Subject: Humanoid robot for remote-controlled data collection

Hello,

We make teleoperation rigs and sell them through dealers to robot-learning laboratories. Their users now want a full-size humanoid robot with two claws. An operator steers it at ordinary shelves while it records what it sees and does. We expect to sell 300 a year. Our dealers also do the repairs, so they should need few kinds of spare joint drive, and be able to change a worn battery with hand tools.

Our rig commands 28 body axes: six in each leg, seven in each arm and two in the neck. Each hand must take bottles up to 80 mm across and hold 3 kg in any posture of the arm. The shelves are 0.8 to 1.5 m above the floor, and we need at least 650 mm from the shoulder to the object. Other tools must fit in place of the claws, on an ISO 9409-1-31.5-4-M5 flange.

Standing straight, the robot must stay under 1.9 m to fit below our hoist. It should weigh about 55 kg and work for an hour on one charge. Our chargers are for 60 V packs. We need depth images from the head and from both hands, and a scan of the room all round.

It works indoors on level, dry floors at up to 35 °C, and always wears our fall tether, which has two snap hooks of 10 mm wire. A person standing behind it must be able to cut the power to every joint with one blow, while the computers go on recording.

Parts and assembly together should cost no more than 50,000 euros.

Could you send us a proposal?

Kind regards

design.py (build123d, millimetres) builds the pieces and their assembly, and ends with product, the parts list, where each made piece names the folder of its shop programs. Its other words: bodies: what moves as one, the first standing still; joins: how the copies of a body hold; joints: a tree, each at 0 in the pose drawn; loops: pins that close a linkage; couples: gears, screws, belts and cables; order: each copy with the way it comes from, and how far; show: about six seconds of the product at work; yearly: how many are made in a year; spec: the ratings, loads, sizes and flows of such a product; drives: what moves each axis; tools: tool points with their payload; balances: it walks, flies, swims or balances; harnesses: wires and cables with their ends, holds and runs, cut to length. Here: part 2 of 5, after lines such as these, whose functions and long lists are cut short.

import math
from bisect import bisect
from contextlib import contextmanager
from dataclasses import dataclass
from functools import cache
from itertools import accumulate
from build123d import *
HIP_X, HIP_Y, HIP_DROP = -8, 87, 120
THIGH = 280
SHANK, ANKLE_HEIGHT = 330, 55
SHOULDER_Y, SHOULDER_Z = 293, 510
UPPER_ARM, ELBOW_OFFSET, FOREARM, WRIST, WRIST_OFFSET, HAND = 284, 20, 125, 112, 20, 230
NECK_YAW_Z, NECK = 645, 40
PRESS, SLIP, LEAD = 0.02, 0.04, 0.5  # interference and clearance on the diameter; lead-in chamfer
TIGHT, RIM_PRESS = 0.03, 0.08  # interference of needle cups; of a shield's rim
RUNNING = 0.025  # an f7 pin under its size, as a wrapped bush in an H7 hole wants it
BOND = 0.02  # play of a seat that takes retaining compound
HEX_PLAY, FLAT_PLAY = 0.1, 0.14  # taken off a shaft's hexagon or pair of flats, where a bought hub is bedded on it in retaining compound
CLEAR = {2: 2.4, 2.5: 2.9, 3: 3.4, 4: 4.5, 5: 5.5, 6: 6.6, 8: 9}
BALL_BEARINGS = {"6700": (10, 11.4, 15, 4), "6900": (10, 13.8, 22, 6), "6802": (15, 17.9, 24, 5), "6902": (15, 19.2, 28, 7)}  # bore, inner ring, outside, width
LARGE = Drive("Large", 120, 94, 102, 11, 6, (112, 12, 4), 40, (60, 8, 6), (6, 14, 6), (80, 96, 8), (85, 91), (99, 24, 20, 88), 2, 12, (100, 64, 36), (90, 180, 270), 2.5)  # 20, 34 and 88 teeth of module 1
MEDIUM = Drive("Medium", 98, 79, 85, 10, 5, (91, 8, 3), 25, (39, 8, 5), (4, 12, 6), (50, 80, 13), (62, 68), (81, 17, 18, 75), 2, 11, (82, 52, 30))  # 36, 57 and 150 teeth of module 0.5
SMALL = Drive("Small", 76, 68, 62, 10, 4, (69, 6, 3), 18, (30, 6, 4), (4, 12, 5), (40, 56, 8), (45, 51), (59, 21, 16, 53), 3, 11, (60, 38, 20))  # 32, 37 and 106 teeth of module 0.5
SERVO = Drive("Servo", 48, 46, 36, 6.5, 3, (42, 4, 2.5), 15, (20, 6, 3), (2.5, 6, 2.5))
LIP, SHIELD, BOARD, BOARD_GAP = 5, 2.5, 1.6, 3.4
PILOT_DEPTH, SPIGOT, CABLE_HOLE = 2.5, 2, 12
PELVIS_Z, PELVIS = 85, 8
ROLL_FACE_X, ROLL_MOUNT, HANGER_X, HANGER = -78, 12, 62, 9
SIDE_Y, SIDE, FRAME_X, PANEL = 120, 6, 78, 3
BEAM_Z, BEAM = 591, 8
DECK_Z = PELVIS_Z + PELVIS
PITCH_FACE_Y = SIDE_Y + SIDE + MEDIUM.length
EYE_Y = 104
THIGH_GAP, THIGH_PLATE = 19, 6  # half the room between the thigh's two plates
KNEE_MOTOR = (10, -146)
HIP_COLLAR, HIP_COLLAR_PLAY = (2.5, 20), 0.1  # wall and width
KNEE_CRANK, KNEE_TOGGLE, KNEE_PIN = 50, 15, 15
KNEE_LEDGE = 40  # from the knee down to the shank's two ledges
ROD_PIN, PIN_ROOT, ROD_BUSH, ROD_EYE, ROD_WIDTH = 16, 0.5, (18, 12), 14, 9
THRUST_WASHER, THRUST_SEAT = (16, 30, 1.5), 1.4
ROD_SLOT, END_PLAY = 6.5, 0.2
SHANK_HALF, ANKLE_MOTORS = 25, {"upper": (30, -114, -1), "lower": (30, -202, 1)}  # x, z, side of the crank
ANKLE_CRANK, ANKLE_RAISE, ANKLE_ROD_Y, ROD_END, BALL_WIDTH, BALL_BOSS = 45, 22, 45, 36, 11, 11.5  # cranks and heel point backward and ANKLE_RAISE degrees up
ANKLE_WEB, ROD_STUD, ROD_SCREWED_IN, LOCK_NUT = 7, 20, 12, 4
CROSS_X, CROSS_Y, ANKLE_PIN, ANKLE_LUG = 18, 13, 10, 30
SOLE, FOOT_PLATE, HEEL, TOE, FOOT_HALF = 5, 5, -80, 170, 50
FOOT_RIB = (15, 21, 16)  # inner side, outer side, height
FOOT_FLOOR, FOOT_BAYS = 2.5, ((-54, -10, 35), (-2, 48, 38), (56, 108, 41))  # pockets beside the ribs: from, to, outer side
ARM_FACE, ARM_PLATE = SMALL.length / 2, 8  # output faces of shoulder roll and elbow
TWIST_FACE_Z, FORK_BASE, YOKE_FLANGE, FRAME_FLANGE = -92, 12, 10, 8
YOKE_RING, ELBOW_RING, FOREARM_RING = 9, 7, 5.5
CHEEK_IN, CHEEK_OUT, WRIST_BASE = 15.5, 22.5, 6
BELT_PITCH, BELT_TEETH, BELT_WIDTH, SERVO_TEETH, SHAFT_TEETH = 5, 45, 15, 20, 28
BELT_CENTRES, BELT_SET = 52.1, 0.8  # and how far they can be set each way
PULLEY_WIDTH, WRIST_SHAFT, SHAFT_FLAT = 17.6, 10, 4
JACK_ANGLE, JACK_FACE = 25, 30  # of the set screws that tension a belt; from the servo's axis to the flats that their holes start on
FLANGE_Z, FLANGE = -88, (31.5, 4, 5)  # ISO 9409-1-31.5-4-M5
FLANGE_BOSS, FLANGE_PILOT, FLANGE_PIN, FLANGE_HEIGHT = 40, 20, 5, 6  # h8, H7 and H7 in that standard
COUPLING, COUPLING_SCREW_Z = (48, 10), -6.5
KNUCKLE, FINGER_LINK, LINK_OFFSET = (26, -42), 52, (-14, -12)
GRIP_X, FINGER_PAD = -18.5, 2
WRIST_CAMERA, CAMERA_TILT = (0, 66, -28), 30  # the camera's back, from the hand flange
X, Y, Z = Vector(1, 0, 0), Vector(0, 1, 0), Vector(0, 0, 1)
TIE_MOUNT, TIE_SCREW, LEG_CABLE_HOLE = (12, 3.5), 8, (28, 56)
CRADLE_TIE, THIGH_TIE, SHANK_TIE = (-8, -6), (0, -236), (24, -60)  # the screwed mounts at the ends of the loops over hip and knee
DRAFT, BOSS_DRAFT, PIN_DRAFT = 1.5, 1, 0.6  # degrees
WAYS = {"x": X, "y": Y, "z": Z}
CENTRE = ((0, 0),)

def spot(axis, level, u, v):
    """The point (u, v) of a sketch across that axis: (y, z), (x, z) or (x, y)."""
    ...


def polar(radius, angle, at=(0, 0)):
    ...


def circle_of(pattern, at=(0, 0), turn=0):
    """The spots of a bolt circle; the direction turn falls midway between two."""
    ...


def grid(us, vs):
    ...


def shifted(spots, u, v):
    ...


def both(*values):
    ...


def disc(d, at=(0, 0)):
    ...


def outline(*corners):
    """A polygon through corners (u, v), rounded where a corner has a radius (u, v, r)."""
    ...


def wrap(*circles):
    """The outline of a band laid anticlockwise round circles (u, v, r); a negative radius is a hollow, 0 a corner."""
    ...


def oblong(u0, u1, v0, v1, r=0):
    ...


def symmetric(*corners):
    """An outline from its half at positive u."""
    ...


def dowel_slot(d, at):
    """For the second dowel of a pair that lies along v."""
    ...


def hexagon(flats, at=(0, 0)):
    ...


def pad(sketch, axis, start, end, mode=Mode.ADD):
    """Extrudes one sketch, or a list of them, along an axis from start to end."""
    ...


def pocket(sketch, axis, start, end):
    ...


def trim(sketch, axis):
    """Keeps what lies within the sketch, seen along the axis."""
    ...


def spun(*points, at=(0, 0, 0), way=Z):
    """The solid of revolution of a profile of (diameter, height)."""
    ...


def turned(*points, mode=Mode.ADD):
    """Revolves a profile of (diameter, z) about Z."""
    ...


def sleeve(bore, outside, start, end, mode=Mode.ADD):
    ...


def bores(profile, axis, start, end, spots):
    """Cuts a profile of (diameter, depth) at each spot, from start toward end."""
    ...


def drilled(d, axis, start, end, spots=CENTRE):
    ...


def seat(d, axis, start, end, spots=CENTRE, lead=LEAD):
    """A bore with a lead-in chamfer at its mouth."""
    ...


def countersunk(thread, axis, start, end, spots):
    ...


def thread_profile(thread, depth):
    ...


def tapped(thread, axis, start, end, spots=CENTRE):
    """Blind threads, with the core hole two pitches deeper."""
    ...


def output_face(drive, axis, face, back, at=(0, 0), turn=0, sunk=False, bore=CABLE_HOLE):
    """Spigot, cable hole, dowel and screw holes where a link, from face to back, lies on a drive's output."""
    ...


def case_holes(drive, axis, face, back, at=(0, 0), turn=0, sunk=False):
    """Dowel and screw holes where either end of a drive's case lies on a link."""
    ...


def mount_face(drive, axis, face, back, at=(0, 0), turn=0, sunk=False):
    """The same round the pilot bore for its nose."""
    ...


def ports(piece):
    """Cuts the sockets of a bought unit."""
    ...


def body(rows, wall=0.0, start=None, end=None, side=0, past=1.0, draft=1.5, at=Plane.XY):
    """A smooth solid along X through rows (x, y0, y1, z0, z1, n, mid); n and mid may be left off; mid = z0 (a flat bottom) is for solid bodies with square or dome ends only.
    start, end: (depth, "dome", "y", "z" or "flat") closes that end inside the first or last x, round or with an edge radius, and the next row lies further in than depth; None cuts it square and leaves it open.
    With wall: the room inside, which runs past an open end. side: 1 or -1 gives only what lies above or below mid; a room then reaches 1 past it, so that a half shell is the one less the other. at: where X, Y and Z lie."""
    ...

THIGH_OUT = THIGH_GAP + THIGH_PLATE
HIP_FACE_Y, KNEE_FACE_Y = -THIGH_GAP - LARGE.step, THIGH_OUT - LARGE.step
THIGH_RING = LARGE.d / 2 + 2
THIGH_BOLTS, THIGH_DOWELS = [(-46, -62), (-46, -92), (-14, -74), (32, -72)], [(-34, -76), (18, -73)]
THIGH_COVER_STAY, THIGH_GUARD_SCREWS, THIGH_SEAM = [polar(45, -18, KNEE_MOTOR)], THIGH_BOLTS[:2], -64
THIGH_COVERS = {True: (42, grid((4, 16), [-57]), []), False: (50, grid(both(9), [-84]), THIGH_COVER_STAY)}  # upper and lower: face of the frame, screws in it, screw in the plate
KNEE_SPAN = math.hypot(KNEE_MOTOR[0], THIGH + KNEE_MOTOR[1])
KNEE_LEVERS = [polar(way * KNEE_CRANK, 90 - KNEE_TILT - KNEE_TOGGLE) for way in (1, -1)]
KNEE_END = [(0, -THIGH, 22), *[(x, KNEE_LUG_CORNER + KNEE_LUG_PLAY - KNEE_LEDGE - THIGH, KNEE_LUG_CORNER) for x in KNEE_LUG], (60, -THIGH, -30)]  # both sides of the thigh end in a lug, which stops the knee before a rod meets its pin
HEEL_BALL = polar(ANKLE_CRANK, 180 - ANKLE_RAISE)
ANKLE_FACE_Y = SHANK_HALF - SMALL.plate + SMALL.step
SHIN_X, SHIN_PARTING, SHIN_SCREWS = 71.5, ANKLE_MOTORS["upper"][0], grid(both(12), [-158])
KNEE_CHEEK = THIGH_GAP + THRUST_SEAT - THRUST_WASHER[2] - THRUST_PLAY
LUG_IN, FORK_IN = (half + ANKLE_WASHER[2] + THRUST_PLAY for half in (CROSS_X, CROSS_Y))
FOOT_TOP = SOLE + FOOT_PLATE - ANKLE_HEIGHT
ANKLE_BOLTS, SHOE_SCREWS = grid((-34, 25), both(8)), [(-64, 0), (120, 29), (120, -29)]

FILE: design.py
def make_thigh_frame():
    """Outer side of the thigh, with the knee drive, the block that spaces the two sides, and a collar bonded round the hip pitch drive.
    Collar and thigh plate take the roll torque as a couple in their own planes: 2.7 kN at the rated torque, 4.9 at the peak."""
    (wall, width), rear, front = HIP_COLLAR, (-54, -52), (42, -52)
    with BuildPart() as frame:
        pad(outline(rear, (-54, -90), (-52, -130), (50, -130), (50, -78), (42, -66, 12), front), "y", -THIGH_GAP, THIGH_OUT)
        pad(wrap((0, 0, LARGE.d / 2 + wall), (*rear, 0), (0, -70, 0), (*front, 0)), "y", THIGH_OUT - width, THIGH_OUT)
        drilled(LARGE.d + HIP_COLLAR_PLAY, "y", -THIGH_GAP, THIGH_OUT)  # the chamfer of the drive's cap leads it in
        pocket([disc(2 * (KNEE_CRANK + ROD_EYE) + 3, KNEE_MOTOR), oblong(-70, 0, -140, -104), oblong(0, 70, -140, -91)], "y", -THIGH_GAP, THIGH_GAP)
        pad(wrap((50, -90, 0), (-54, -90, 0), (*KNEE_MOTOR, THIGH_RING), *KNEE_END, (*KNEE_MOTOR, THIGH_RING)), "y", THIGH_GAP, THIGH_OUT)
        mount_face(LARGE, "y", THIGH_OUT, THIGH_GAP, KNEE_MOTOR, 180)
        drilled(3, "y", THIGH_OUT, THIGH_GAP, shifted([THIGH_TIE], 0, TIE_SCREW))
        tapped(6, "y", -THIGH_GAP, -THIGH_GAP + 16, THIGH_BOLTS)
        drilled(5 - PRESS, "y", -THIGH_GAP, -THIGH_GAP + 9, THIGH_DOWELS)
        for level, screws, _ in THIGH_COVERS.values():
            tapped(3, "x", level, level - 7, screws)
        tapped(3, "y", THIGH_OUT, THIGH_OUT - 8, THIGH_GUARD_SCREWS)
        seat(KNEE_PIN, "y", THIGH_OUT, THIGH_GAP, [(0, -THIGH)])
        drilled(THRUST_WASHER[1] + 0.2, "y", THIGH_GAP, THIGH_GAP + THRUST_SEAT, [(0, -THIGH)])
    return frame.part


def make_knee_crank():
    """In one piece with its two pins. One rod pushes as the other pulls, so the drive's bearing feels neither; near dead centre the peak torque puts 11.2 kN in each."""
    web, end, d, pins = KNEE_FACE_Y - ROD_SLOT, KNEE_FACE_Y + ROD_SLOT, ROD_PIN - RUNNING, grid(both(KNEE_CRANK), [0])
    with BuildPart() as crank:
        pad(wrap((*pins[0], 12), (0, 0, 38), (*pins[1], 12), (0, 0, 38)), "z", 0, web)
        add([spun((0, web - 1), (d + 3, web - 1), (d + 3, web), (d, web, PIN_ROOT), (d, end - LEAD), (d - 2 * LEAD, end), (0, end), at=(*at, 0)) for at in pins])
        output_face(LARGE, "z", 0, web, sunk=True, bore=36)
        tapped(6, "z", end, end - 9, pins)
    return crank.part


def make_knee_rod():
    """Straight, and slim enough to pass the knee pin at both ends of the travel."""
    half, blend = ROD_SLOT - END_PLAY, 20
    side = ROD_WIDTH / 2 + blend
    rise = math.sqrt((ROD_EYE + blend + 0.01) ** 2 - side**2)
    with BuildPart() as rod:
        pad(wrap((0, 0, ROD_EYE), (-side, -rise, -blend), (-side, rise - KNEE_SPAN, -blend), (0, -KNEE_SPAN, ROD_EYE), (side, rise - KNEE_SPAN, -blend), (side, -rise, -blend)), "y", -half, half)
        seat(ROD_BUSH[0], "y", half, -half, [(0, 0), (0, -KNEE_SPAN)])  # H7, as ISO 3547 asks
    return rod.part


def make_rod_pin():
    """Its thick end is pressed into one cheek of the shank's lever."""
    d, tight, half = ROD_PIN - RUNNING, ROD_PIN + TIGHT, THIGH_GAP - 0.5
    with BuildPart() as pin:
        turned((8, -half), (d - 1, -half), (d, LEAD - half), (d, ROD_SLOT + 0.5), (tight, ROD_SLOT + 1), (tight, half), (8, half))
    return pin.part


def make_knee_pin():
    d, length = KNEE_PIN - PRESS, 2 * THIGH_OUT
    with BuildPart() as pin:
        turned((0, 2), (19, 2), (20, 1.5), (20, 0), (d, 0), (d, 1 - length), (d - 1, -length), (0, -length))
        tapped(6, "z", -length, 12 - length)
    return pin.part


def make_shank():
    """Knee fork with its two levers, two wells for the ankle drives, a ribbed shin and the ankle fork."""
    (x, upper, _), (_, lower, _) = ANKLE_MOTORS.values()
    ring, (front, rear), cheek, waist = SHIN_X - x, KNEE_LEVERS, KNEE_CHEEK, (upper + lower) / 2
    with BuildPart() as shank:
        pad(wrap((*front, ROD_EYE), (0, 0, 20), (*rear, ROD_EYE), (x - ring - 24, -84, -24), (x - ring - 60, lower, -60), (0, -SHANK, 14), (76, -306, -56), (x, lower, ring), (x, upper, ring), (72, -2, -46)), "y", -SHANK_HALF, SHANK_HALF)
        for way in (1, -1):
            pocket(outline((-40, 70), (80, 70), (80, -KNEE_LEDGE), (23, -KNEE_LEDGE, 20), (-26, -150), (-40, -150)), "y", way * cheek, way * SHANK_HALF)
            pocket(wrap((-1, -240, 6.5), (-2, -279, 6.5), (15, -279, 6.5), (33, -251, 6.5), (x, lower, -42)), "y", way * 3, way * SHANK_HALF)
        pocket(wrap((12, -36, 7), (11, -67, 7), (38, -64, 7), (24, -36, 7)), "y", -SHANK_HALF, 12)
        pocket([wrap((-1, waist - 8, 6.5), (10, waist, 6.5), (-1, waist + 8, 6.5)), wrap((58, waist + 5, 6.5), (50, waist, 6.5), (58, waist - 5, 6.5))], "y", -SHANK_HALF, SHANK_HALF)
        pocket(oblong(-ROD_SLOT, ROD_SLOT, -26, 90, ROD_SLOT), "x", -50, 50)
        pocket(oblong(-ROD_SLOT, ROD_SLOT, -76, 0, ROD_SLOT), "x", -50, 0)
        pocket(oblong(-FORK_IN, FORK_IN, -SHANK - 40, -SHANK + 40, 6.5), "x", -50, 50)
        for x, z, way in ANKLE_MOTORS.values():
            floor = way * (SHANK_HALF - SMALL.plate)
            drilled(SMALL.d + 1, "y", -way * SHANK_HALF, floor, [(x, z)])
            mount_face(SMALL, "y", floor, way * SHANK_HALF, (x, z), -90 * way)
        for way in (1, -1):
            seat(21 - TIGHT, "y", way * cheek, 0)
            seat(14 - TIGHT, "y", way * SHANK_HALF, 0, [(0, -SHANK)])
        seat(ROD_PIN, "y", cheek, -THIGH_GAP, KNEE_LEVERS)
        drilled(3, "x", SHIN_X, SHIN_X - 8, SHIN_SCREWS)
        tapped(3, "y", SHANK_HALF, SHANK_HALF - 6, shifted([SHANK_TIE], 0, TIE_SCREW))
    return shank.part


def make_ankle_crank():
    top = ANKLE_ROD_Y - BALL_WIDTH / 2 - ANKLE_FACE_Y
    with BuildPart() as crank:
        pad(wrap((0, 0, 21), (ANKLE_CRANK, 0, 11)), "z", 0, ANKLE_WEB)
        pad(disc(BALL_BOSS, (ANKLE_CRANK, 0)), "z", ANKLE_WEB, top)
        output_face(SMALL, "z", 0, ANKLE_WEB, sunk=True)
        drilled(8, "z", 0, top, [(ANKLE_CRANK, 0)])
    return crank.part


def rod_span(which):
    x, z, _ = ANKLE_MOTORS[which]
    return math.hypot(x, z + SHANK)


def make_ankle_rod(which):
    """M8 at both ends: the rod ends set its length, and nuts lock them."""
    length = round(rod_span(which) - 2 * (ROD_END + ROD_STUD - ROD_SCREWED_IN), 2)
    end = [(0, -ROD_STUD), (6.4, -ROD_STUD), (8, 0.8 - ROD_STUD), (8, -3), (6.2, -3), (6.2, 0), (12, 0)]
    with BuildPart() as rod:
        turned(*end, *[(d, length - z) for d, z in end[::-1]])
    return rod.part


def make_rod_end():
    """A wide ball in a narrow race: it tilts 20 degrees, and the ankle's roll asks 16."""
    with BuildPart() as housing:
        pad(disc(24), "y", -3, 3)
        turned((0, -10), (5.5, -10), (12, -19), (12, -ROD_END), (8, -ROD_END), (8, 16 - ROD_END), (0, 16 - ROD_END))
        Sphere(8.03, rotation=(90, 0, 0), mode=Mode.SUBTRACT)
    return housing.part


def make_rod_ball():
    with BuildPart() as ball:
        Sphere(8)
        pad(disc(20), "z", -BALL_WIDTH / 2, BALL_WIDTH / 2, Mode.INTERSECT)
        drilled(8.02, "z", -8, 8)
    return ball.part


def make_ankle_cross():
    """Its four sides run on thrust washers: 7 MPa on the roll axis at the peak torque."""
    with BuildPart() as cross:
        pad(oblong(-CROSS_X, CROSS_X, -CROSS_Y, CROSS_Y, 3), "z", -10, 10)
        seat(ANKLE_PIN - PRESS, "x", CROSS_X, -CROSS_X)
        for way in (1, -1):
            seat(ANKLE_PIN - PRESS, "y", way * CROSS_Y, 0)
    return cross.part


def make_ankle_block():
    """Two lugs for the roll pin, and the raised heel bar that the rods pull on."""
    ear, (x, z) = ANKLE_ROD_Y - BALL_WIDTH / 2, HEEL_BALL
    back = round(x - 7)
    with BuildPart() as block:
        pad(wrap((-14, FOOT_TOP, 0), (14, FOOT_TOP, 0), (0, 0, 12)), "x", back, ANKLE_LUG)
        pad(symmetric((14, FOOT_TOP), (14, 0, 10.5), (ear - 3, z - 7), (ear - 3, z + 6.5)), "x", back, back + 14)
        pad(disc(BALL_BOSS, HEEL_BALL), "y", -ear, ear)
        pocket(oblong(-LUG_IN, LUG_IN, FOOT_TOP + 14, 30, 8.5), "y", -20, 20)
        seat(14 - TIGHT, "x", ANKLE_LUG, 0)
        seat(14 - TIGHT, "x", back, 0)
        for way in (1, -1):
            tapped(8, "y", way * ear, way * (ear - 15), [HEEL_BALL])
        tapped(5, "z", FOOT_TOP, FOOT_TOP + 13, ANKLE_BOLTS)
    return block.part


def footprint(inset=0):
    return outline((HEEL + inset, inset - 40, 28), (110, inset - FOOT_HALF, 100), (TOE - inset, inset - 44, 36), (TOE - inset, 44 - inset, 36), (110, FOOT_HALF - inset, 100), (HEEL + inset, 40 - inset, 28))


def make_foot_plate():
    """Two ribs beside the ankle block carry the toe: 50 MPa with the whole weight on it."""
    inner, outer, height = FOOT_RIB
    with BuildPart() as plate:
        pad(footprint(), "z", 0, FOOT_PLATE)
        for way in (1, -1):
            pad(outline((-56, 0), (150, 0), (150, FOOT_PLATE + 2), (50, FOOT_PLATE + height, 60), (-10, FOOT_PLATE + height, 60), (-56, FOOT_PLATE + 4)), "y", way * inner, way * outer)
        pocket([oblong(start, end, *sorted((way * (outer + 1), way * side)), 6.2) for start, end, side in FOOT_BAYS for way in (1, -1)], "z", FOOT_PLATE, FOOT_FLOOR)
        pocket(oblong(40, 140, 1 - inner, inner - 1, 11), "z", FOOT_PLATE, FOOT_FLOOR)
        countersunk(5, "z", 0, FOOT_PLATE, ANKLE_BOLTS)
        drilled(3, "z", 0, FOOT_PLATE, SHOE_SCREWS)
    return plate.part


def make_sole():
    with BuildPart() as sole:
        pad(footprint(), "z", 0, SOLE)
        drilled(12, "z", 0, SOLE, ANKLE_BOLTS)
    return sole.part


# ================================================================ Arm
YOKE_FACE = PITCH_FACE_Y - SHOULDER_Y
RING_IN = ARM_FACE - SMALL.step
RING_OUT = RING_IN + ELBOW_RING
ARM_OUT = ARM_FACE + ARM_PLATE
TWIST_BACK = TWIST_FACE_Z - SMALL.length
SPAR_IN, TWIST_TURN, FORK_REAR, FOREARM_IN, CABLE_GROOVE = 16, 120, -29, 25, 14
SHOULDER_SCREWS, UPPER_ARM_SCREWS, ELBOW_SCREWS, FOREARM_SCREWS = grid(both(13), [-72]), [(12, -180), (-12, -196)], [(-3, -237), (13, -232)], grid((-32, -24), [-69.5])
FOREARM_CABLE_HOLE = (-22, -48)
WRIST_SCREWS, GUARD_SCREWS = grid(both(19), [-14]), grid([0], (-28, -75.5))
SERVO_FACE = CHEEK_IN + SERVO.step
PULLEY_OUT, JACK_LEVEL = SERVO_FACE + PULLEY_WIDTH, (CHEEK_IN + CHEEK_OUT) / 2
BRACKET_SCREWS, FINGER_REACH = grid(both(9), [-33]), HAND + FLANGE_Z + KNUCKLE[1] - FINGER_LINK
CAMERA_WAY = Vector(0, -math.sin(math.radians(CAMERA_TILT)), -math.cos(math.radians(CAMERA_TILT)))


def make_shoulder_yoke():
    """A channel from the pitch drive's output to the case of the roll drive."""
    back, front, half = YOKE_FACE + YOKE_FLANGE, RING_IN + YOKE_RING, 34
    with BuildPart() as yoke:
        pad(outline((front, -half), (front, half), (-25, half, 30), (-25, -half, 30)), "y", YOKE_FACE, -20)
        trim(outline((front, YOKE_FACE), (front, -20), (RING_IN - 12, -20), (-25, back), (-25, YOKE_FACE)), "z")
        pocket([oblong(back, 0, 5.5 - half, half - 5.5, 6.2), disc(SMALL.d + 1)], "x", -30, RING_IN)
        pad(wrap((-40, 20, 0), (-40, -20, 0), (0, 0, SMALL.d / 2 + 1)), "x", RING_IN, front)
        output_face(MEDIUM, "y", YOKE_FACE, back)
        mount_face(SMALL, "x", RING_IN, front, turn=180, sunk=True)
    return yoke.part


def make_shoulder_fork():
    """From the roll drive's output to the twist drive's. The cable lies in a groove between the cheek's two ribs."""
    top, crest = TWIST_FACE_Z + FORK_BASE, ARM_OUT + 9
    with BuildPart() as fork:
        pad(outline((ARM_FACE, 0), (ARM_FACE, -45, 7), (21, -55, 7), (21, top, 4.2), (-21, top, 4.2), (-21, -67), (FORK_REAR, -67), (FORK_REAR, TWIST_FACE_Z), (32, TWIST_FACE_Z), (34, -78, 40),
                    (crest, -38, 30), (crest, -14, 10), (ARM_OUT, 0)), "y", -22, 22)
        pad(disc(44), "x", ARM_FACE, ARM_OUT)
        pocket([disc(41), oblong(-CABLE_GROOVE / 2, CABLE_GROOVE / 2, -70, 0)], "x", ARM_OUT, crest)
        output_face(SMALL, "x", ARM_FACE, ARM_OUT, turn=90, sunk=True)
        output_face(SMALL, "z", TWIST_FACE_Z, top)
        pocket(oblong(-4.5, 4.5, -68, -47, 4.5), "x", 15, crest)
        drilled(3, "x", -21, FORK_REAR, SHOULDER_SCREWS)
    return fork.part


def make_upper_arm_frame():
    """A beam from the rear of the twist drive right up to the case of the elbow drive."""
    under, elbow = TWIST_BACK - FRAME_FLANGE, (ELBOW_OFFSET, -UPPER_ARM)
    with BuildPart() as frame:
        pad(disc(SMALL.d), "z", under, TWIST_BACK)
        pad(wrap((21, under, 0), (-21, under, 0), (-1, -205, 20), (-34, -250, -20), (*elbow, SMALL.d / 2 + 0.5), (41, -226, -20)), "y", SPAR_IN, RING_OUT)
        pocket([disc(SMALL.d + 1.5, elbow), oblong(-40, 70, -330, -UPPER_ARM + 28)], "y", SPAR_IN, RING_IN)
        pocket(outline((-28, SPAR_IN - 2, 11), (-28, -29, 27), (28, -29, 27), (28, SPAR_IN - 2, 11)), "z", under, TWIST_BACK)
        case_holes(SMALL, "z", TWIST_BACK, under, turn=TWIST_TURN)
        mount_face(SMALL, "y", RING_IN, RING_OUT, elbow, 90, sunk=True)
        drilled(3, "y", SPAR_IN, RING_OUT, UPPER_ARM_SCREWS + ELBOW_SCREWS)
    return frame.part


def make_forearm_frame():
    """From the elbow drive's output, round the elbow's cover, to the case of the forearm servo, which two ribs cradle."""
    top, x, inner, crest, side = SERVO.step - FOREARM, -ELBOW_OFFSET, ARM_FACE + 3.5, ARM_OUT + 7, 32
    under = top - FOREARM_RING
    with BuildPart() as frame:
        pad(outline((inner, 30), (inner, -48, 7), (FOREARM_IN, -62, 7), (FOREARM_IN, -76, 10), (21.7, -86, 10), (21.7, top), (side, top), (35, -86, 40), (crest, -36, 30), (crest, -14, 10), (ARM_OUT, 0, 10), (ARM_OUT, 30)), "x", -45, 30)
        trim(wrap((0, 0, 22), (x + 4, -48, 20), (x - 20, top, 0), (x + 20, top, 0), (x + 58, -84, -40)), "y")
        pocket(oblong(x - 17.3, x + 17.3, top, -60, 6.2), "y", 10, FOREARM_IN)
        pad(wrap((x, 0, 27), (x + 29, 21.7, -9), (x + 20, side, 0), (x - 20, side, 0), (x - 29, 21.7, -9)), "z", under, top)
        pocket([oblong(*sorted((x + way * 14, x + way * 45)), top - 10, -66, 7) for way in (1, -1)], "y", 28.5, crest)
        pad(disc(42), "y", ARM_FACE, inner)
        pocket([disc(41), wrap((0, 0, CABLE_GROOVE / 2), (*FOREARM_CABLE_HOLE, CABLE_GROOVE / 2))], "y", ARM_OUT, crest)
        output_face(SMALL, "y", ARM_FACE, ARM_OUT, turn=90, sunk=True)
        drilled(SERVO.nose, "z", top, under, [(x, 0)])
        case_holes(SERVO, "z", top, under, (x, 0), sunk=True)
        drilled(3, "y", FOREARM_IN, crest, FOREARM_SCREWS)
        drilled(CABLE_HOLE, "y", 20, ARM_OUT, [FOREARM_CABLE_HOLE])
    return frame.part


def wrist_fork(cheek, axis, motor_z, pivot_z):
    """Two cheeks across the axis, with a bearing in each. The servo between them slides in slots, pushed by two set screws, to tension its belt."""
    out, (_, _, outside, width), motor = -1 if axis == "x" else 1, BALL_BEARINGS["6900"], (0, motor_z)
    screws, toward = circle_of(SERVO.mount, motor), math.copysign(90, pivot_z - motor_z)
    for way in (1, -1):
        pad(cheek, axis, way * CHEEK_IN, way * CHEEK_OUT)
        seat(outside + BOND, axis, way * CHEEK_OUT, way * (CHEEK_OUT - width), [(0, pivot_z)], 0.3)
    drilled(outside - 4, axis, -CHEEK_OUT, CHEEK_OUT, [(0, pivot_z)])
    drilled(SERVO.d + 2.5, axis, -out * CHEEK_OUT, 0, [motor])
    pocket([wrap((*motor, 3.4), (*at, 3.4)) for at in screws], axis, out * CHEEK_OUT, out * (CHEEK_IN + SERVO.plate))
    holes = [(*motor, SERVO.nose + 0.1), *[(*at, CLEAR[2.5]) for at in screws]]
    pocket([wrap((u, z - BELT_SET, d / 2), (u, z + BELT_SET, d / 2)) for u, z, d in holes], axis, out * CHEEK_OUT, 0)
    for angle in both(JACK_ANGLE):
        pocket(Pos(*motor) * Rot(0, 0, toward + angle) * oblong(JACK_FACE, JACK_FACE + 12, -5, 5, 3.1), axis, out * CHEEK_OUT, out * CHEEK_IN)
        add(Solid.make_cylinder(1.5, 40, Plane(spot(axis, out * JACK_LEVEL, *motor), z_dir=spot(axis, 0, *polar(1, toward + angle)))), mode=Mode.SUBTRACT)


def make_wrist_frame():
    motor = BELT_CENTRES - WRIST
    with BuildPart() as frame:
        pad(symmetric((CHEEK_IN, -WRIST_BASE, 3.1), (CHEEK_IN, -22), (CHEEK_OUT, -22), (CHEEK_OUT, 0)), "y", -23, 23)
        wrist_fork(wrap((23, -22, 0), (-23, -22, 0), (0, motor, 28), (-20, 17 - WRIST, -9), (0, -WRIST, 14), (20, 17 - WRIST, -9), (0, motor, 28)), "x", motor, -WRIST)
        output_face(SERVO, "z", 0, -WRIST_BASE)
        drilled(3, "x", -CHEEK_OUT, CHEEK_OUT, WRIST_SCREWS)
    return frame.part


def make_hand_frame():
    """Ends in the robot's side of the tool flange: boss, recess, four threads and the pin hole."""
    base, pin = FLANGE_Z + FLANGE_HEIGHT, [(FLANGE[0] / 2, 0)]
    top = base + 4.5
    with BuildPart() as frame:
        pad(oblong(-21, 21, -CHEEK_OUT, CHEEK_OUT), "z", base, top)
        pad(disc(FLANGE_BOSS - PRESS), "z", FLANGE_Z, base)
        wrist_fork(wrap((-21, top, 0), (21, top, 0), (0, -BELT_CENTRES, 28), (20, -17, -9), (0, 0, 14), (-20, -17, -9), (0, -BELT_CENTRES, 28)), "y", -BELT_CENTRES, 0)
        seat(FLANGE_PILOT, "z", FLANGE_Z, top)
        drilled(FLANGE[2], "z", FLANGE_Z, top, circle_of(FLANGE))
        drilled(FLANGE_PIN + PRESS, "z", FLANGE_Z, top, pin)
        drilled(3, "y", CHEEK_OUT, CHEEK_IN - 8, GUARD_SCREWS)
    return frame.part


def make_claw_coupling():
    """The tool's side of the flange. The claw slips over it and is held by four screws from outside."""
    d, height = COUPLING[0] - SLIP, COUPLING[1]
    with BuildPart() as coupling:
        turned((13, 4), (FLANGE_PILOT - 1, 4), (FLANGE_PILOT - SLIP, 3.5), (FLANGE_PILOT - SLIP, 0), (d, 0), (d, LEAD - height), (d - 1, -height), (13, -height))
        drilled(CLEAR[FLANGE[2]], "z", 0, -height, circle_of(FLANGE))
        pocket([wrap((0, 0, 4.6), (*at, 4.6)) for at in circle_of(FLANGE)], "z", -height, FLANGE[2] + 0.5 - height)
        drilled(FLANGE_PIN - PRESS, "z", 0, -height, [(FLANGE[0] / 2, 0)])
        for axis, way in grid("xy", (1, -1)):
            tapped(3, axis, way * d / 2, way * (d / 2 - 4.5), [(0, COUPLING_SCREW_Z)])
    return coupling.part


def make_wrist_cross():
    """The roll shaft above, the pitch shaft below, each with a cross pin."""
    half = CHEEK_IN - END_PLAY
    with BuildPart() as cross:
        pad(oblong(-half, half, -8, 8), "z", -WRIST_OFFSET / 2, 8)
        pad(oblong(-8, 8, -half, half), "z", -WRIST_OFFSET - 8, -WRIST_OFFSET / 2)
        seat(WRIST_SHAFT + PRESS, "x", half, -half)
        seat(WRIST_SHAFT + PRESS, "y", -half, half, [(0, -WRIST_OFFSET)])
        drilled(3 - PRESS, "y", -8, 8)
        drilled(3 - PRESS, "x", -8, 8, [(0, -WRIST_OFFSET)])
    return cross.part


def make_wrist_shaft():
    """Head at one bearing; flats and a thread for the pulley beyond the other."""
    end, flat = PULLEY_OUT - 3.2, SHAFT_FLAT - FLAT_PLAY / 2
    with BuildPart() as shaft:
        turned((0, -CHEEK_OUT - 1.5), (13, -CHEEK_OUT - 1.5), (13, -CHEEK_OUT), (WRIST_SHAFT, -CHEEK_OUT), (WRIST_SHAFT, end - LEAD), (WRIST_SHAFT - 1, end), (0, end))
        pocket([oblong(flat, 7, -7, 7), oblong(-7, -flat, -7, 7)], "z", CHEEK_OUT + 3, end)
        drilled(3 - PRESS, "y", -6, 6)
        tapped(3, "z", end, end - 8)
    return shaft.part


def pulley_d(teeth):
    """Over the teeth of a 5MGT pulley."""
    return round(teeth * BELT_PITCH / math.pi - 1.14, 1)


def pulley_blank(teeth, flange=0):
    d = pulley_d(teeth)
    pad(disc(d), "z", 0.8, PULLEY_WIDTH)
    pocket([disc(3, at) for at in circle_of((d - 0.8, teeth))], "z", 0.8, PULLEY_WIDTH)
    for start in (0, PULLEY_WIDTH - 0.8) if flange else ():
        pad(disc(flange), "z", start, start + 0.8)


def make_servo_pulley():
    with BuildPart() as pulley:
        pulley_blank(SERVO_TEETH, 35)
        output_face(SERVO, "z", 0, PULLEY_WIDTH, sunk=True)
    return pulley.part

def make_shaft_pulley():
    flats = CHEEK_OUT + 3.5 - SERVO_FACE
    with BuildPart() as pulley:
        pulley_blank(SHAFT_TEETH)
        pad(disc(13), "z", CHEEK_OUT - SERVO_FACE, 1)
        sleeve(17, 35, 3, PULLEY_WIDTH, Mode.SUBTRACT)
        drilled(WRIST_SHAFT + SLIP, "z", 0, flats)
        pocket((disc(WRIST_SHAFT + SLIP) & oblong(*both(SHAFT_FLAT + PRESS)[::-1], -6, 6)).face(), "z", flats, PULLEY_WIDTH - 3)
        countersunk(3, "z", PULLEY_WIDTH, 0, CENTRE)
    return pulley.part


def make_belt():
    with BuildPart() as belt:
        for back, mode in ((1.9, Mode.ADD), (0, Mode.SUBTRACT)):
            band = wrap((0, 0, pulley_d(SHAFT_TEETH) / 2 + back), (BELT_CENTRES, 0, pulley_d(SERVO_TEETH) / 2 + back))
            pad(band, "z", (PULLEY_WIDTH - BELT_WIDTH) / 2, (PULLEY_WIDTH + BELT_WIDTH) / 2, mode)
    return belt.part


def make_claw_body():
    """Motor housing with a socket for the coupling, and the palm with its four pivots."""
    pivots = [(way * x, z) for way in (1, -1) for x, z in (KNUCKLE, (KNUCKLE[0] + LINK_OFFSET[0], KNUCKLE[1] + LINK_OFFSET[1]))]
    with BuildPart() as claw:
        turned((0, -COUPLING[1]), (COUPLING[0], -COUPLING[1]), (COUPLING[0], -0.5), (56, -0.5), (56, -14), (62, -14), (62, -24), (58, -26), (0, -26))
        pad(symmetric((28, -26), (35, -36, 6), (34, -50, 6), (18, -62, 6)), "y", -16, 16)
        pocket([oblong(way * 4, way * 40, -70, -32) for way in (1, -1)], "y", -12.1, 12.1)
        pocket(oblong(-24, 24, -70, -19), "y", -2.2, 2.2)
        pad([disc(4, at) for at in pivots], "y", -17, 17)
        for axis, way in grid("xy", (1, -1)):
            countersunk(3, axis, way * 28, way * 20, [(0, COUPLING_SCREW_Z)])
        drilled(3, "y", 16, 10, BRACKET_SCREWS)
        ports("Claw body")
    return claw.part


def make_claw_link(width):
    """One bar of a finger's parallelogram, forked at its far end."""
    with BuildPart() as link:
        pad(wrap((0, 0, width / 2), (0, -FINGER_LINK, width / 2)), "y", -12, 12)
        pocket(oblong(-7.1, 7.1, -FINGER_LINK - 10, -FINGER_LINK + 24), "x", -10, 10)
        drilled(4.06, "y", -12, 12)
        pad(disc(4, (0, -FINGER_LINK)), "y", -13, 13)
    return link.part


def make_claw_crank():
    """The driven bar, with the gear sector that meshes with the other finger's."""
    with BuildPart() as crank:
        pad(disc(2 * KNUCKLE[0] - 0.6), "y", -2, 2)
        trim(outline((-3, 0), (0, 3), polar(40, 131), polar(40, 190)), "y")
        pocket((disc(45) & outline((-3, 0), polar(40, 155), polar(40, 200))).face(), "y", -2, 2)
        add(make_claw_link(10))
    return crank.part


def finger_outline():
    return symmetric((10, 10), (10, 16 - FINGER_REACH, 20), (4, -FINGER_REACH, 3))


def make_fingertip():
    face = GRIP_X + FINGER_PAD
    with BuildPart() as tip:
        pad(wrap((0, 0, 5), (*LINK_OFFSET, 4), (-8, -21, 6)), "y", -7, 7)
        pad(outline((face, -19), (face, -FINGER_REACH), (-12, -FINGER_REACH, 2), (-1, -19)), "y", -10, 10)
        trim(finger_outline(), "x")
        drilled(4.06, "y", -7, 7, [(0, 0), LINK_OFFSET])
    return tip.part


def make_finger_pad():
    """Each finger presses with 38 N at the rated torque; on rubber the pair holds 61 N, twice the weight of 3 kg."""
    with BuildPart() as rubber:
        pad(finger_outline(), "z", 0, FINGER_PAD)
        pocket(oblong(-11, 11, -20, 11), "z", 0, FINGER_PAD)
    return rubber.part


def make_camera_bracket():
    """Holds the wrist camera above the claw, looking at the fingertips."""
    back, up = Vector(WRIST_CAMERA), X.cross(CAMERA_WAY)
    corners = [back + up * a - CAMERA_WAY * b for a, b in ((-25, 0), (16, 0), (16, 5), (-29, 5))]
    with BuildPart() as bracket:
        pad(outline((16, -27), (16, -39), (22, -39), (34, -32), *[(c.Y, c.Z, r) for c, r in zip(corners, (4.2, 0, 0, 0))], (30, -27, 4.2)), "x", -16, 16)
        drilled(CLEAR[3], "y", 16, 22, BRACKET_SCREWS)
        pocket([oblong(way * 5.5, way * 17, 20, 39) for way in (1, -1)], "z", -45, 0)
        drilled(6.5, "y", 100, 40, BRACKET_SCREWS)  # for the driver
        add([Solid.make_cylinder(CLEAR[3] / 2, 5, Plane(back + up * a, z_dir=-CAMERA_WAY)) for a in both(10)], mode=Mode.SUBTRACT)
    return bracket.part


def make_wrist_camera():
    with BuildPart() as camera:
        pad(oblong(-21, 21, -21, 21, 8), "z", 0, 23)
        drilled(9, "z", 23, 22, grid(both(9), [0]))
        drilled(3, "z", 0, 6, grid([0], both(10)))
        ports("Wrist camera")
    return camera.part


def make_neck_yoke():
    with BuildPart() as yoke:
        pad(wrap((18, CHEEK_OUT - 0.5, 0), (-18, CHEEK_OUT - 0.5, 0), (0, 0, 18)), "z", 0, 5)
        pad(wrap((-18, 5, 0), (18, 5, 0), (0, NECK, 26)), "y", CHEEK_IN, CHEEK_OUT - 0.5)
        drilled(SERVO.d, "y", CHEEK_OUT, CHEEK_IN + SERVO.plate, [(0, NECK)])
        output_face(SERVO, "z", 0, 5)
        mount_face(SERVO, "y", CHEEK_IN, CHEEK_IN + SERVO.plate, (0, NECK))
    return yoke.part


# ================================================================ Trunk frame and what it carries
PANEL_OUT, ROLL_STEP_X, BEAM_TOP = FRAME_X + PANEL, ROLL_FACE_X - LARGE.step, BEAM_Z + BEAM
SIDE_MID = SIDE_Y + SIDE / 2
MOUNT_BOLTS, HANGER_BOLTS = grid([ROLL_STEP_X + ROLL_MOUNT / 2], both(25, 70, 110)), grid([HANGER_X + 8], both(45, 105))
MOUNT_DOWELS, HANGER_DOWELS = grid([MOUNT_BOLTS[0][0]], both(120)), grid([HANGER_BOLTS[0][0]], both(75))
PELVIS_HOLES, PELVIS_SLOTS = zip(MOUNT_DOWELS, HANGER_DOWELS)
SIDE_BOLTS, BEAM_BOLTS = grid((-50, 0, 50), both(SIDE_MID)), grid(both(28), both(SIDE_MID))
PANEL_LEVELS = (120, 250, 380, 500)
PANEL_SCREWS, WAIST_SCREWS = grid(both(SIDE_MID), PANEL_LEVELS), [(-70, 135), (70, 135), (-62, 272), (62, 272), (20, 215)]
FLANK_SCREWS, PLATE_SCREWS = [*grid(both(58), [106]), *grid(both(114), [276])], [*grid(both(72), [228]), *grid(both(104), [430])]
BATTERY, BATTERY_SCREWS = (116, 196, 90), grid(both(40), both(105))
POWER_Z, POWER_SIZE, POWER_HOLES, STANDOFF = 356, (150, 150), grid(both(69), both(60)), 10
POWER_SOCKETS = {  # plug, and how far left and up it stands
    "battery": ("XT90", -38, -68), "left leg": ("XT60", 56, -39), "right leg": ("XT60", -56, -39), "left arm": ("XT30(2+2)", 52, 68), "right arm": ("XT30(2+2)", -52, 68),
    "neck": ("JST PH 4", 32, 68), "stop": ("JST XH 4", 16, 68), "lidar": ("JST XH 2", 0, 68), "buses": ("JST PH 10", -22, 68), "left fan": ("JST XH 2", 66, 49), "right fan": ("JST XH 2", -66, 49),
    "motion": ("XT30", -64, 30), "switch": ("JST PH 3", -64, 12), "vision": ("XT30", -64, -8), "left leg bus": ("JST PH 2", 56, -54), "right leg bus": ("JST PH 2", -56, -54)}
FUSE_HOLDERS = {limb: (left, up - math.copysign(10, up)) for limb, (_, left, up) in POWER_SOCKETS.items() if limb.endswith(("leg", "arm"))}
COMPUTERS = {"Motion computer": (410, 117, 112, 38), "Vision computer": (280, 110, 110, 62)}  # height of its middle, width, height, depth
COMPUTER_HOLES, FAN_HOLES, IMU_HOLES, SPEAKER_HOLES, SERVICE_HOLES = grid(both(47), both(45)), [(25, 25), (-25, -25)], grid(both(24), [0]), grid(both(76), [0]), grid(both(42), [0])
FANS, IMU_Z, SPEAKER_Z, SERVICE_Z = grid(both(72), [502]), 235, 525, 345
COLLAR_SCREWS = grid([0], both(38))
STOP_AT, STOP_WAY = Vector(-97, 0, 583), Vector(-1, 0, 1).normalized()
STOP_SHEET, STOP_GUARD, STOP_CROWN, FINGER_GAP = 4, 27, 33, 22
STOP_TOP = BEAM_TOP + STOP_SHEET
EYE_Z, RIDGE_TILT, RIDGE_Y, RIDGE_X = 612, 26.5, 128, 14  # the screws on top of each shoulder
RIDGE_WAY = Vector(0, *polar(1, 90 - RIDGE_TILT))
RIDGE_Z = EYE_Z - (RIDGE_Y - 114) * math.tan(math.radians(RIDGE_TILT))
RIDGE_RISE = 4.6


def ridge_spots(way):
    return [(Vector(way * RIDGE_X, s * RIDGE_Y, RIDGE_Z), Vector(0, s * RIDGE_WAY.Y, RIDGE_WAY.Z)) for s in (1, -1)]


def make_pelvis_plate():
    """A reamed hole and a slot each for roll mount and hanger line up the two bearings of each hip roll axis."""
    with BuildPart() as plate:
        pad(oblong(ROLL_STEP_X, HANGER_X + 16, -130, 130, 10), "z", PELVIS_Z, DECK_Z)
        pocket([*[oblong(-70, 56, y - 26, y + 26, 12) for y in (-66, 0, 66)], *[oblong(-30, 30, y - 6, y + 6, 5) for y in both(107)]], "z", PELVIS_Z, DECK_Z)
        drilled(CLEAR[6], "z", DECK_Z, PELVIS_Z, MOUNT_BOLTS)
        drilled(CLEAR[5], "z", DECK_Z, PELVIS_Z, HANGER_BOLTS)
        drilled(5 + PRESS, "z", DECK_Z, PELVIS_Z, PELVIS_HOLES)
        pocket([dowel_slot(5 + PRESS, at) for at in PELVIS_SLOTS], "z", DECK_Z, PELVIS_Z)
        drilled(CLEAR[4], "z", PELVIS_Z, DECK_Z, SIDE_BOLTS)
        drilled(5, "z", PELVIS_Z, DECK_Z, BATTERY_SCREWS)
    return plate.part


def make_roll_mount():
    """Both hip roll drives stand out behind it."""
    face, hips = ROLL_STEP_X, grid(both(HIP_Y), [0])
    with BuildPart() as mount:
        pad(wrap((128, PELVIS_Z, 0), (-128, PELVIS_Z, 0), (-HIP_Y, 0, 65), (0, 22, -20), (HIP_Y, 0, 65)), "x", face, face + ROLL_MOUNT)
        drilled(LARGE.d + 2, "x", face + ROLL_MOUNT, face + LARGE.plate, hips)
        for at in hips:
            mount_face(LARGE, "x", face, face + LARGE.plate, at, 90)
        drilled(24, "x", face, face + ROLL_MOUNT, grid(both(LEG_CABLE_HOLE[0]), LEG_CABLE_HOLE[1:]))
        tapped(6, "z", PELVIS_Z, PELVIS_Z - 14, MOUNT_BOLTS)
        drilled(5 - PRESS, "z", PELVIS_Z, PELVIS_Z - 8, MOUNT_DOWELS)
    return mount.part


def make_hip_hanger():
    """Carries the front bearings of both cradles, whose outer rings float in it, 0.3 short of a shoulder."""
    hips, (_, _, outside, width) = grid(both(HIP_Y), [0]), BALL_BEARINGS["6902"]
    with BuildPart() as hanger:
        pad(symmetric((122, PELVIS_Z), (122, 50, 20), (110, -24, 20), (64, -24, 20), (48, 56, 12)), "x", HANGER_X, HANGER_X + HANGER)
        pad(oblong(-122, 122, 68, PELVIS_Z), "x", HANGER_X + HANGER, HANGER_X + 16)
        pocket([oblong(y - 18, y + 18, 26, 58, 9) for y, _ in hips], "x", HANGER_X + 3, HANGER_X + HANGER)
        seat(outside + BOND, "x", HANGER_X, HANGER_X + width + 0.3, hips)
        drilled(outside - 4, "x", HANGER_X, HANGER_X + HANGER, hips)
        tapped(5, "z", PELVIS_Z, PELVIS_Z - 11, HANGER_BOLTS)
        drilled(5 - PRESS, "z", PELVIS_Z, PELVIS_Z - 8, HANGER_DOWELS)
    return hanger.part


def make_side_plate():
    """The battery is charged in place; a worn one is drawn out through the lowest window."""
    inner, outer = SIDE_Y, SIDE_Y + SIDE
    with BuildPart() as plate:
        pad(symmetric((FRAME_X, DECK_Z), (FRAME_X, 525, 30), (34, BEAM_Z)), "y", inner, outer)
        pocket([oblong(-62, 62, 110, 205, 8), oblong(-54, 54, 226, 325, 16), oblong(-62, 62, 340, 446, 16), disc(76, (0, SHOULDER_Z))], "y", inner, outer)
        case_holes(MEDIUM, "y", outer, inner, (0, SHOULDER_Z), 90)
        drilled(3, "y", inner, outer, WAIST_SCREWS + [(-20, 215)])
        tapped(4, "z", DECK_Z, DECK_Z + 10, SIDE_BOLTS[::2])
        tapped(4, "z", BEAM_Z, BEAM_Z - 10, BEAM_BOLTS[::2])
        for way in (1, -1):
            tapped(3, "x", way * FRAME_X, way * (FRAME_X - 8), grid([SIDE_MID], PANEL_LEVELS))
    return plate.part


def make_shoulder_beam():
    with BuildPart() as beam:
        pad(oblong(-34, 34, -128, 128, 3), "z", BEAM_Z, BEAM_TOP)
        edge = EYE_Z - 26 * math.tan(math.radians(RIDGE_TILT))
        pad([outline((s * 94, BEAM_Z), (s * 140, BEAM_Z), (s * 140, edge), (s * 114, EYE_Z), (s * 94, EYE_Z)) for s in (1, -1)], "x", -20, 20)
        pocket([disc(16), oblong(-22, 22, 48, 84, 9), oblong(-22, 22, -84, -48, 9)], "z", BEAM_Z, BEAM_TOP)
        drilled(CLEAR[4], "z", BEAM_Z, BEAM_TOP, BEAM_BOLTS)
        drilled(CLEAR[2.5], "z", BEAM_Z, BEAM_TOP, circle_of(SERVO.mount))
        drilled(3, "z", BEAM_Z, BEAM_TOP, COLLAR_SCREWS)
        drilled(8, "z", BEAM_Z, EYE_Z, grid([0], both(EYE_Y)))
        add([spun((0, 0), *thread_profile(3, 8), (0, 9), at=at, way=-way) for at, way in ridge_spots(1) + ridge_spots(-1)], mode=Mode.SUBTRACT)
    return beam.part


def panel_blank(middle):
    """middle: half the width that is left between the two long windows."""
    pad(symmetric((SIDE_Y + SIDE + 1, 100, 4), (SIDE_Y + SIDE + 1, 515, 10), (100, 545, 10)), "z", 0, PANEL)
    drilled(CLEAR[3], "z", 0, PANEL, PANEL_SCREWS)
    drilled(3, "z", 0, PANEL, FLANK_SCREWS)
    pocket([oblong(-108, 108, 118, 208, 12), *[oblong(*sorted((way * middle, way * 106)), 258, 412, 10) for way in (1, -1)]], "z", 0, PANEL)
    pocket([oblong(y - 13, y + 13, 218, 248, 8) for y in both(100)], "z", 0, PANEL)


def make_front_panel():
    with BuildPart() as panel:
        panel_blank(80)
        pocket([oblong(-58, 58, 256, 404, 12), symmetric((88, 424, 12), (108, 452, 12), (108, 496, 12)), oblong(-60, 60, SPEAKER_Z - 13, SPEAKER_Z + 9, 8)], "z", 0, PANEL)
        drilled(CLEAR[4], "z", 0, PANEL, PLATE_SCREWS)
        drilled(3, "z", 0, PANEL, shifted(POWER_HOLES, 0, POWER_Z) + shifted(IMU_HOLES, 0, IMU_Z) + shifted(SPEAKER_HOLES, 0, SPEAKER_Z))
    return panel.part


def make_rear_panel():
    with BuildPart() as panel:
        panel_blank(58)
        pocket([*[oblong(-38, 38, z - 36, z + 36, 12) for z, *_ in COMPUTERS.values()], *[disc(56, at) for at in FANS], oblong(-26, 26, 478, 530, 12), oblong(-24, 24, SERVICE_Z - 7, SERVICE_Z + 7, 5)], "z", 0, PANEL)
        drilled(14, "z", 0, PANEL, PLATE_SCREWS)  # for the driver, on its way to the chest plate's screws
        drilled(CLEAR[3], "z", 0, PANEL, [at for z, *_ in COMPUTERS.values() for at in shifted(COMPUTER_HOLES, 0, z)])
        drilled(3, "z", 0, PANEL, BACK_SCREWS + shifted(SERVICE_HOLES, 0, SERVICE_Z) + [at for fan in FANS for at in shifted(FAN_HOLES, *fan)])
    return panel.part


def folded(start, corner, end, thickness):
    """Side view of a sheet with one bend of inner radius thickness; the points lie on its outer face, and it turns left."""
    start, corner, end = (Vector(*p) for p in (start, corner, end))
    first, second = Z.cross((corner - start).normalized()) * thickness, Z.cross((end - corner).normalized()) * thickness
    inner = corner + (first + second) / (1 + first.dot(second) / thickness**2)
    return outline(*[(p.X, p.Y, r) for p, r in ((start, 0), (corner, 2 * thickness), (end, 0), (end + second, 0), (inner, thickness), (start + first, 0))])


STOP_BEND_X = STOP_AT.X + STOP_TOP - STOP_AT.Z


def make_stop_bracket():
    """A slap of 300 N on the button bends it with 95 MPa."""
    with BuildPart() as bracket:
        pad(folded((30, STOP_TOP), (STOP_BEND_X, STOP_TOP), (STOP_AT.X - 14, STOP_AT.Z - 14), STOP_SHEET), "y", -44, 44)
        trim(outline((30, -44, 4), (30, 44, 4), (-34, 44, 6), (-60, 22, 6), (-130, 22), (-130, -22), (-60, -22, 6), (-34, -44, 6)), "z")
        drilled(SERVO.d + 2, "z", BEAM_TOP, STOP_TOP)
        drilled(CLEAR[3], "z", BEAM_TOP, STOP_TOP, COLLAR_SCREWS)
        add(Solid.make_cylinder(22.3 / 2, STOP_SHEET, Plane(STOP_AT, z_dir=-STOP_WAY)), mode=Mode.SUBTRACT)
    return bracket.part


def make_stop_button():
    """The mushroom stands 6 out of its guard, and latches after 4."""
    with BuildPart() as button:
        turned((0, -30), (20, -30), (20, -12), (22, -12), (22, 2), (29, 2), (29, 16), (18, 16), (18, STOP_CROWN - 12), (38, STOP_CROWN - 12), (38, STOP_CROWN - 3, 3), (0, STOP_CROWN))
    return button.part


def make_stop_guard():
    with BuildPart() as guard:
        turned((22.3, 0), (40, 0), (54, 7), (54, STOP_GUARD), (49, STOP_GUARD), (49, 9), (37, 2), (22.3, 2))
        pocket(oblong(-FINGER_GAP / 2, FINGER_GAP / 2, 13, 2 * STOP_GUARD, 6), "y", -30, 30)  # for finger and thumb, to twist it free
    return guard.part


def make_stop_nut():
    with BuildPart() as nut:
        pad(hexagon(27), "z", -STOP_SHEET - 5, -STOP_SHEET)
        drilled(22, "z", -STOP_SHEET - 5, -STOP_SHEET)
    return nut.part


def make_eye_bolt():
    with BuildPart() as bolt:
        turned((0, -13), (8, -13), (8, 0), (20, 0), (20, 3), (12, 6), (0, 6))
        with Locations((0, 0, 18)):
            Torus(14, 4, rotation=(90, 0, 0))
    return bolt.part


def make_battery():
    depth, width, height = BATTERY
    with BuildPart() as battery:
        pad(oblong(-depth / 2, depth / 2, -width / 2, width / 2, 8), "z", 0, height)
        pad(oblong(-48, 48, -112, 112, 6), "z", 0, 4)
        drilled(CLEAR[5], "z", 0, 4, BATTERY_SCREWS)
        ports("Battery")
    return battery.part


def make_computer(name):
    _, width, height, depth = COMPUTERS[name]
    with BuildPart() as computer:
        pad(oblong(-width / 2, width / 2, -height / 2, height / 2, 10), "z", 0, depth)
        pocket([oblong(u - 2, u + 2, -40, 40) for u in range(-40, 41, 8)], "z", depth - 6, depth)
        drilled(3, "z", 0, 8, COMPUTER_HOLES)
        ports(name)
    return computer.part


def make_power_board():
    width, height = POWER_SIZE
    with BuildPart() as board:
        pad(oblong(-width / 2, width / 2, -height / 2, height / 2), "z", 0, BOARD)
        drilled(3.2, "z", 0, BOARD, POWER_HOLES)
        drilled(2.4, "z", 0, BOARD, FUSE_HOLDERS.values())  # for their pegs
    return board.part


def make_standoff():
    with BuildPart() as post:
        pad(hexagon(5.5), "z", 0, STANDOFF)
        pad(disc(3), "z", -5, 0)
        drilled(3, "z", STANDOFF, STANDOFF - 7)
    return post.part


def make_fan():
    with BuildPart() as fan:
        pad(oblong(-30, 30, -30, 30, 4), "z", 0, 15)
        sleeve(26, 57, 0, 15, Mode.SUBTRACT)
        pad([Rot(0, 0, 360 * k / 7) * outline((12, -3), (28.8, -2), (27.5, 9), (12, 3)) for k in range(7)], "z", 3, 5)
        drilled(CLEAR[3], "z", 0, 15, grid(both(25), both(25)))
    return fan.part


def flanged_unit(width, height, depth, holes):
    reach = holes[0][0] + 5
    pad(oblong(-width / 2, width / 2, -height / 2, height / 2, 4), "z", 0, depth)
    pad(oblong(-reach, reach, -7, 7, 4), "z", 0, 3)
    drilled(CLEAR[3], "z", 0, 3, holes)


def make_inertial_unit():
    with BuildPart() as unit:
        flanged_unit(38, 36, 16, IMU_HOLES)
        ports("Inertial unit")
    return unit.part


def make_speaker():
    with BuildPart() as speaker:
        flanged_unit(140, 38, 22, SPEAKER_HOLES)
        bores([(32, 0), (12, 5)], "z", 22, 0, grid((-52, 0, 52), [0]))
    return speaker.part


def make_service_panel():
    """The camera sockets are at its ends, so that their cables leave switch, network socket and charging inlet free."""
    with BuildPart() as panel:
        flanged_unit(72, 22, 56, SERVICE_HOLES)
        pad(disc(14, (-14, 0)), "z", 56, 58)
        ports("Service panel")
    return panel.part


# ================================================================ Covers
# Rows: z, back, front, inner side, outer side, fullness, and the widest line's x if it isn't 0
SKINS = {
    "trunk": ("x", None, None, [(z, back, front, -half, half, n) for z, back, front, half, n in (
        (96, -108, 110, 112, 3.6), (130, -116, 116, 120, 3.6), (200, -126, 119, 135, 3.6), (300, -135, 124, 152, 3.3), (380, -140, 130, 163, 3), (420, -141, 133, 174, 2.7),
        (455, -141, 134, 192, 2.4), (500, -139, 130, 205, 2.2), (540, -133, 118, 204, 2.2), (565, -122, 104, 195, 2.3), (585, -107, 88, 175, 2.4), (602, -89, 69, 148, 2.5),
        (615, -70, 49, 122, 2.5), (624, -54, 31, 96, 2.4), (630, -42, 18, 70, 2.3))]),
    "shoulder": ("x", None, (48, "z"), [(-99.5, -41, 41, -41, 41, 2), (-78, -44, 44, -42, 43, 2.1), (-48, -54, 54, -45, 47, 2.9), (-18, -57, 57, -48, 48, 4), (48, -57, 57, -48, 48, 4.5)]),
    "upper arm": ("y", (43, "z"), None, [(-327, -23, 63, -36.5, 36.5, 6), (-262, -32, 58, -36.5, 36.5, 6), (-236, -42, 47, -37, 37, 5), (-216, -44, 44, -41, 41, 3), (-190, -45, 45, -45, 45, 2.3),
                                         (-150, -43.5, 43.5, -43.5, 43.5, 2.1), (-100.5, -41.5, 41.5, -41.5, 41.5, 2)]),
    "forearm": ("y", None, (48, "z"), [(-124.5, -57, 17, -37, 37, 2.3), (-88, -59, 21, -42.5, 42.5, 2.5), (-50, -59, 32, -52, 52, 3.1), (-18, -54, 42, -54.5, 54.5, 3.8), (48, -48, 46, -54.5, 54.5, 4.5)]),
    "wrist": ("x", None, None, [(-90, -32, 32, -34, 34, 3), (-61, -35, 35, -36.5, 36.5, 3), (-30, -36.5, 36.5, -37, 37, 2.5), (-0.5, -37, 37, -37, 37, 2.3)]),
    "shin": ("x", None, None, [(z, -20, front, -half, half, n, SHIN_PARTING) for z, front, half, n in ((-278, 47, 31, 4.5), (-250, 64, 32, 4), (-205, 83, 35, 3.5), (-118, 85, 35, 3.5), (-75, 73, 33, 3.5), (-42, 53, 30, 3.5))]),
    "head": ("x", None, None, [(z, back, front, -half, half, (n, 2.3), mid) for z, back, front, half, n, mid in (
        (-42, 20, 82, 16, 2.6, 60), (-35, -10, 92, 31, 3, 60), (-20, -45, 101, 47, 3.4, 60), (5, -70, 112, 61, 3.6, 60), (45, -85, 125, 77, 3.6, 60), (90, -90, 134, 87, 3.6, 60), (128, -90, 137, 88, 3.4, 57),
        (155, -82, 128, 84, 3, 48), (178, -58, 109, 72, 2.7, 38), (194, -34, 89, 58, 2.5, 33), (206, -10, 66, 39, 2.3, 29), (211, 7, 49, 22, 2.3, 28), (212.5, 19, 37, 9, 2.3, 28))]),
}
SHOE_ROWS = [(-78, -37, 37, -24, 24, 3.5, 0), (-35, -40, 40, -26, 26, 3.5, 0), (45, -44, 44, -30, 30, 3, 0), (110, -47, 47, -20, 20, 3, 0), (168, -44, 44, -15, 15, 3, 0)]
SHIELDS = {1: [(62, 120, 30), (100, 262, 300), (139, 390, 200), (147, 520, 300), (147, 660)], -1: [(78, 185, 30), (108, 285, 300), (140, 390, 200), (147, 520, 300), (147, 660)]}
BIB, NECK_HOLE, NECK_LINE, ARMHOLE = [(88, 455, 40), (108, 590)], 74, {1: 584, -1: 619}, 112
GRILLES, CHEST_SLOTS, CHEST_SLOT = grid((-52, 0, 52), [528]), grid(both(10.5, 31.5), [445]), (17, 6)
NAPE, NAPE_RISE = [(52, 545, 30), (67, 621)], 3  # the raised field round the stop button
ARMHOLE_LIP = (198.5, 124, 160, 160)  # y and diameter of its crest, and of its foot under the skin
BACK_SCREWS = [*grid(both(66), [250]), *grid(both(104), [452])]
WAIST_X, WAIST_Z, WAIST_Y, WAIST_ARCH = 90, (97, 322), (104, 149), 68
ELBOW_WINDOW, GUARD_IN, GUARD_OUT, UPPER_ARM_HOLE = 39, 26.5, 43.5, [(-26, -121)]
JOINT_CAPS = {"shoulder": (60, 76), "forearm": (56.5, 70)}  # height and diameter
ELBOW_LINE = [(-60, -239), (60, -185)]  # where the silver upper arm meets the black elbow
SHELL_JOINS = {  # level: spots at which the wells of one half shell reach across to the short bosses of the other
    "shoulder": {18: grid(both(30), [-72])}, "upper arm": {-15: [(-34, -176), (-35, -214), (34, -176)]}, "elbow": {20: [(-27, -243), (33, -212)]}, "forearm": {21: [(-48, -54)], 12: [(10, -106)]}}
WELL, WELL_BORE, PILOT_BOSS, PILOT_HOLE = 8.6, 6.2, 5.8, 2.45
INSERT_HOLE, THIGH_PARTING, THIGH_COVER_IN = 4.1, 38, 29
VISOR_LINE = [(-60, 218), (-15, 204), (30, 190, 200), (88, 165, 50), (119, 118, 70), (115, 40, 150), (84, -32, 100), (66, -60)]
RIM_LINE = [(-70, 187), (0, 167, 200), (60, 141, 100), (101, 112, 50), (101, 30, 150), (73, -27, 100), (52, -60)]
HEAD_WINDOW = [(-17, 155, 20), (-17, 50, 60), (20, 14, 30), (55, 0, 40), (81, 0, 6), (93, 60, 100), (90, 110, 36)]
FACE_WINDOW = [(20, -20, 16), (52, 30, 80), (64, 80, 80), (64, 134, 16)]
HEAD_BACK = [(-31, 0), (-42, 215)]
DECK = Plane((33, 0, 139), x_dir=polar(1, -21)[:1] + (0,) + polar(1, -21)[1:], z_dir=polar(1, 69)[:1] + (0,) + polar(1, 69)[1:])
CARRIER_Z, RIM_Z, CAMERA_AT = 23, 15, (84, 0, 118)
CARRIER_SCREWS, VISOR_SCREWS, RIM_SCREWS, LIDAR_HOLES = grid((-26, 24), both(40)), grid([8], both(39)), grid([-64], both(22)), grid(both(24), both(18))
EAR_Y, EAR_BORE, EAR_CATCH = 58, 33, 10
CAMERA_HOLES = grid(both(47.5), [0])
TEMPLE_X, TEMPLE_SCREWS = 101, grid(both(62), [70])


@cache
def skin(name, wall=0, side=0):
    """The outer body of a link; with wall the room inside it, with side one half."""
    split, start, end, rows = SKINS[name]
    rows = [(z, *((-y1, -y0, x0, x1) if split == "x" else (x0, x1, y0, y1)), n, *(mid or [0])) for z, x0, x1, y0, y1, n, *mid in rows]
    if name == "head" and wall:
        rows = [*rows[1:-3], (rows[-3][0] - wall, *rows[-3][1:])]
    return body(rows, wall, start, end, side, draft=DRAFT * (name != "head"), at=Plane((0, 0, 0), Z, WAYS[split]))


def posts(d, axis, start, end, spots, draft=0):
    """Round posts, which grow toward their end by the draft."""
    length = abs(end - start)
    profile = [(0, 0), (d, 0), (d + 2 * length * math.tan(math.radians(draft)), length), (0, length)]
    return [spun(*profile, at=spot(axis, start, *s), way=WAYS[axis] * (end - start)) for s in spots]


def hollow(room, *bosses):
    """Takes the room out, but for the bosses that stand in it."""
    add(room.cut(*bosses) if bosses else room, mode=Mode.SUBTRACT)


def well_bosses(axis, level, out, spots, length=90):
    return posts(WELL, axis, level, level + out * length, spots, BOSS_DRAFT)


def joint_bosses(name, axis, side):
    """Where two half shells are screwed together: wells on one, cored bosses for the tapping screws on the other."""
    bosses = []
    for level, spots in SHELL_JOINS[name].items():
        if level * side < 0:
            bosses += well_bosses(axis, level, side, spots)
        else:
            bosses += [boss - hole for boss, hole in zip(posts(PILOT_BOSS, axis, level, side * 60, spots, BOSS_DRAFT), posts(PILOT_HOLE, axis, level, side * 60, spots, -PIN_DRAFT))]
    return bosses


def long_wells(axis, side, levels):
    """Those of the wells, given as level: spots, that stand out past the parting."""
    for level, spots in levels.items():
        if level * side < 0:
            add(well_bosses(axis, level, side, spots, abs(level)))
            wells(axis, level, side, spots)
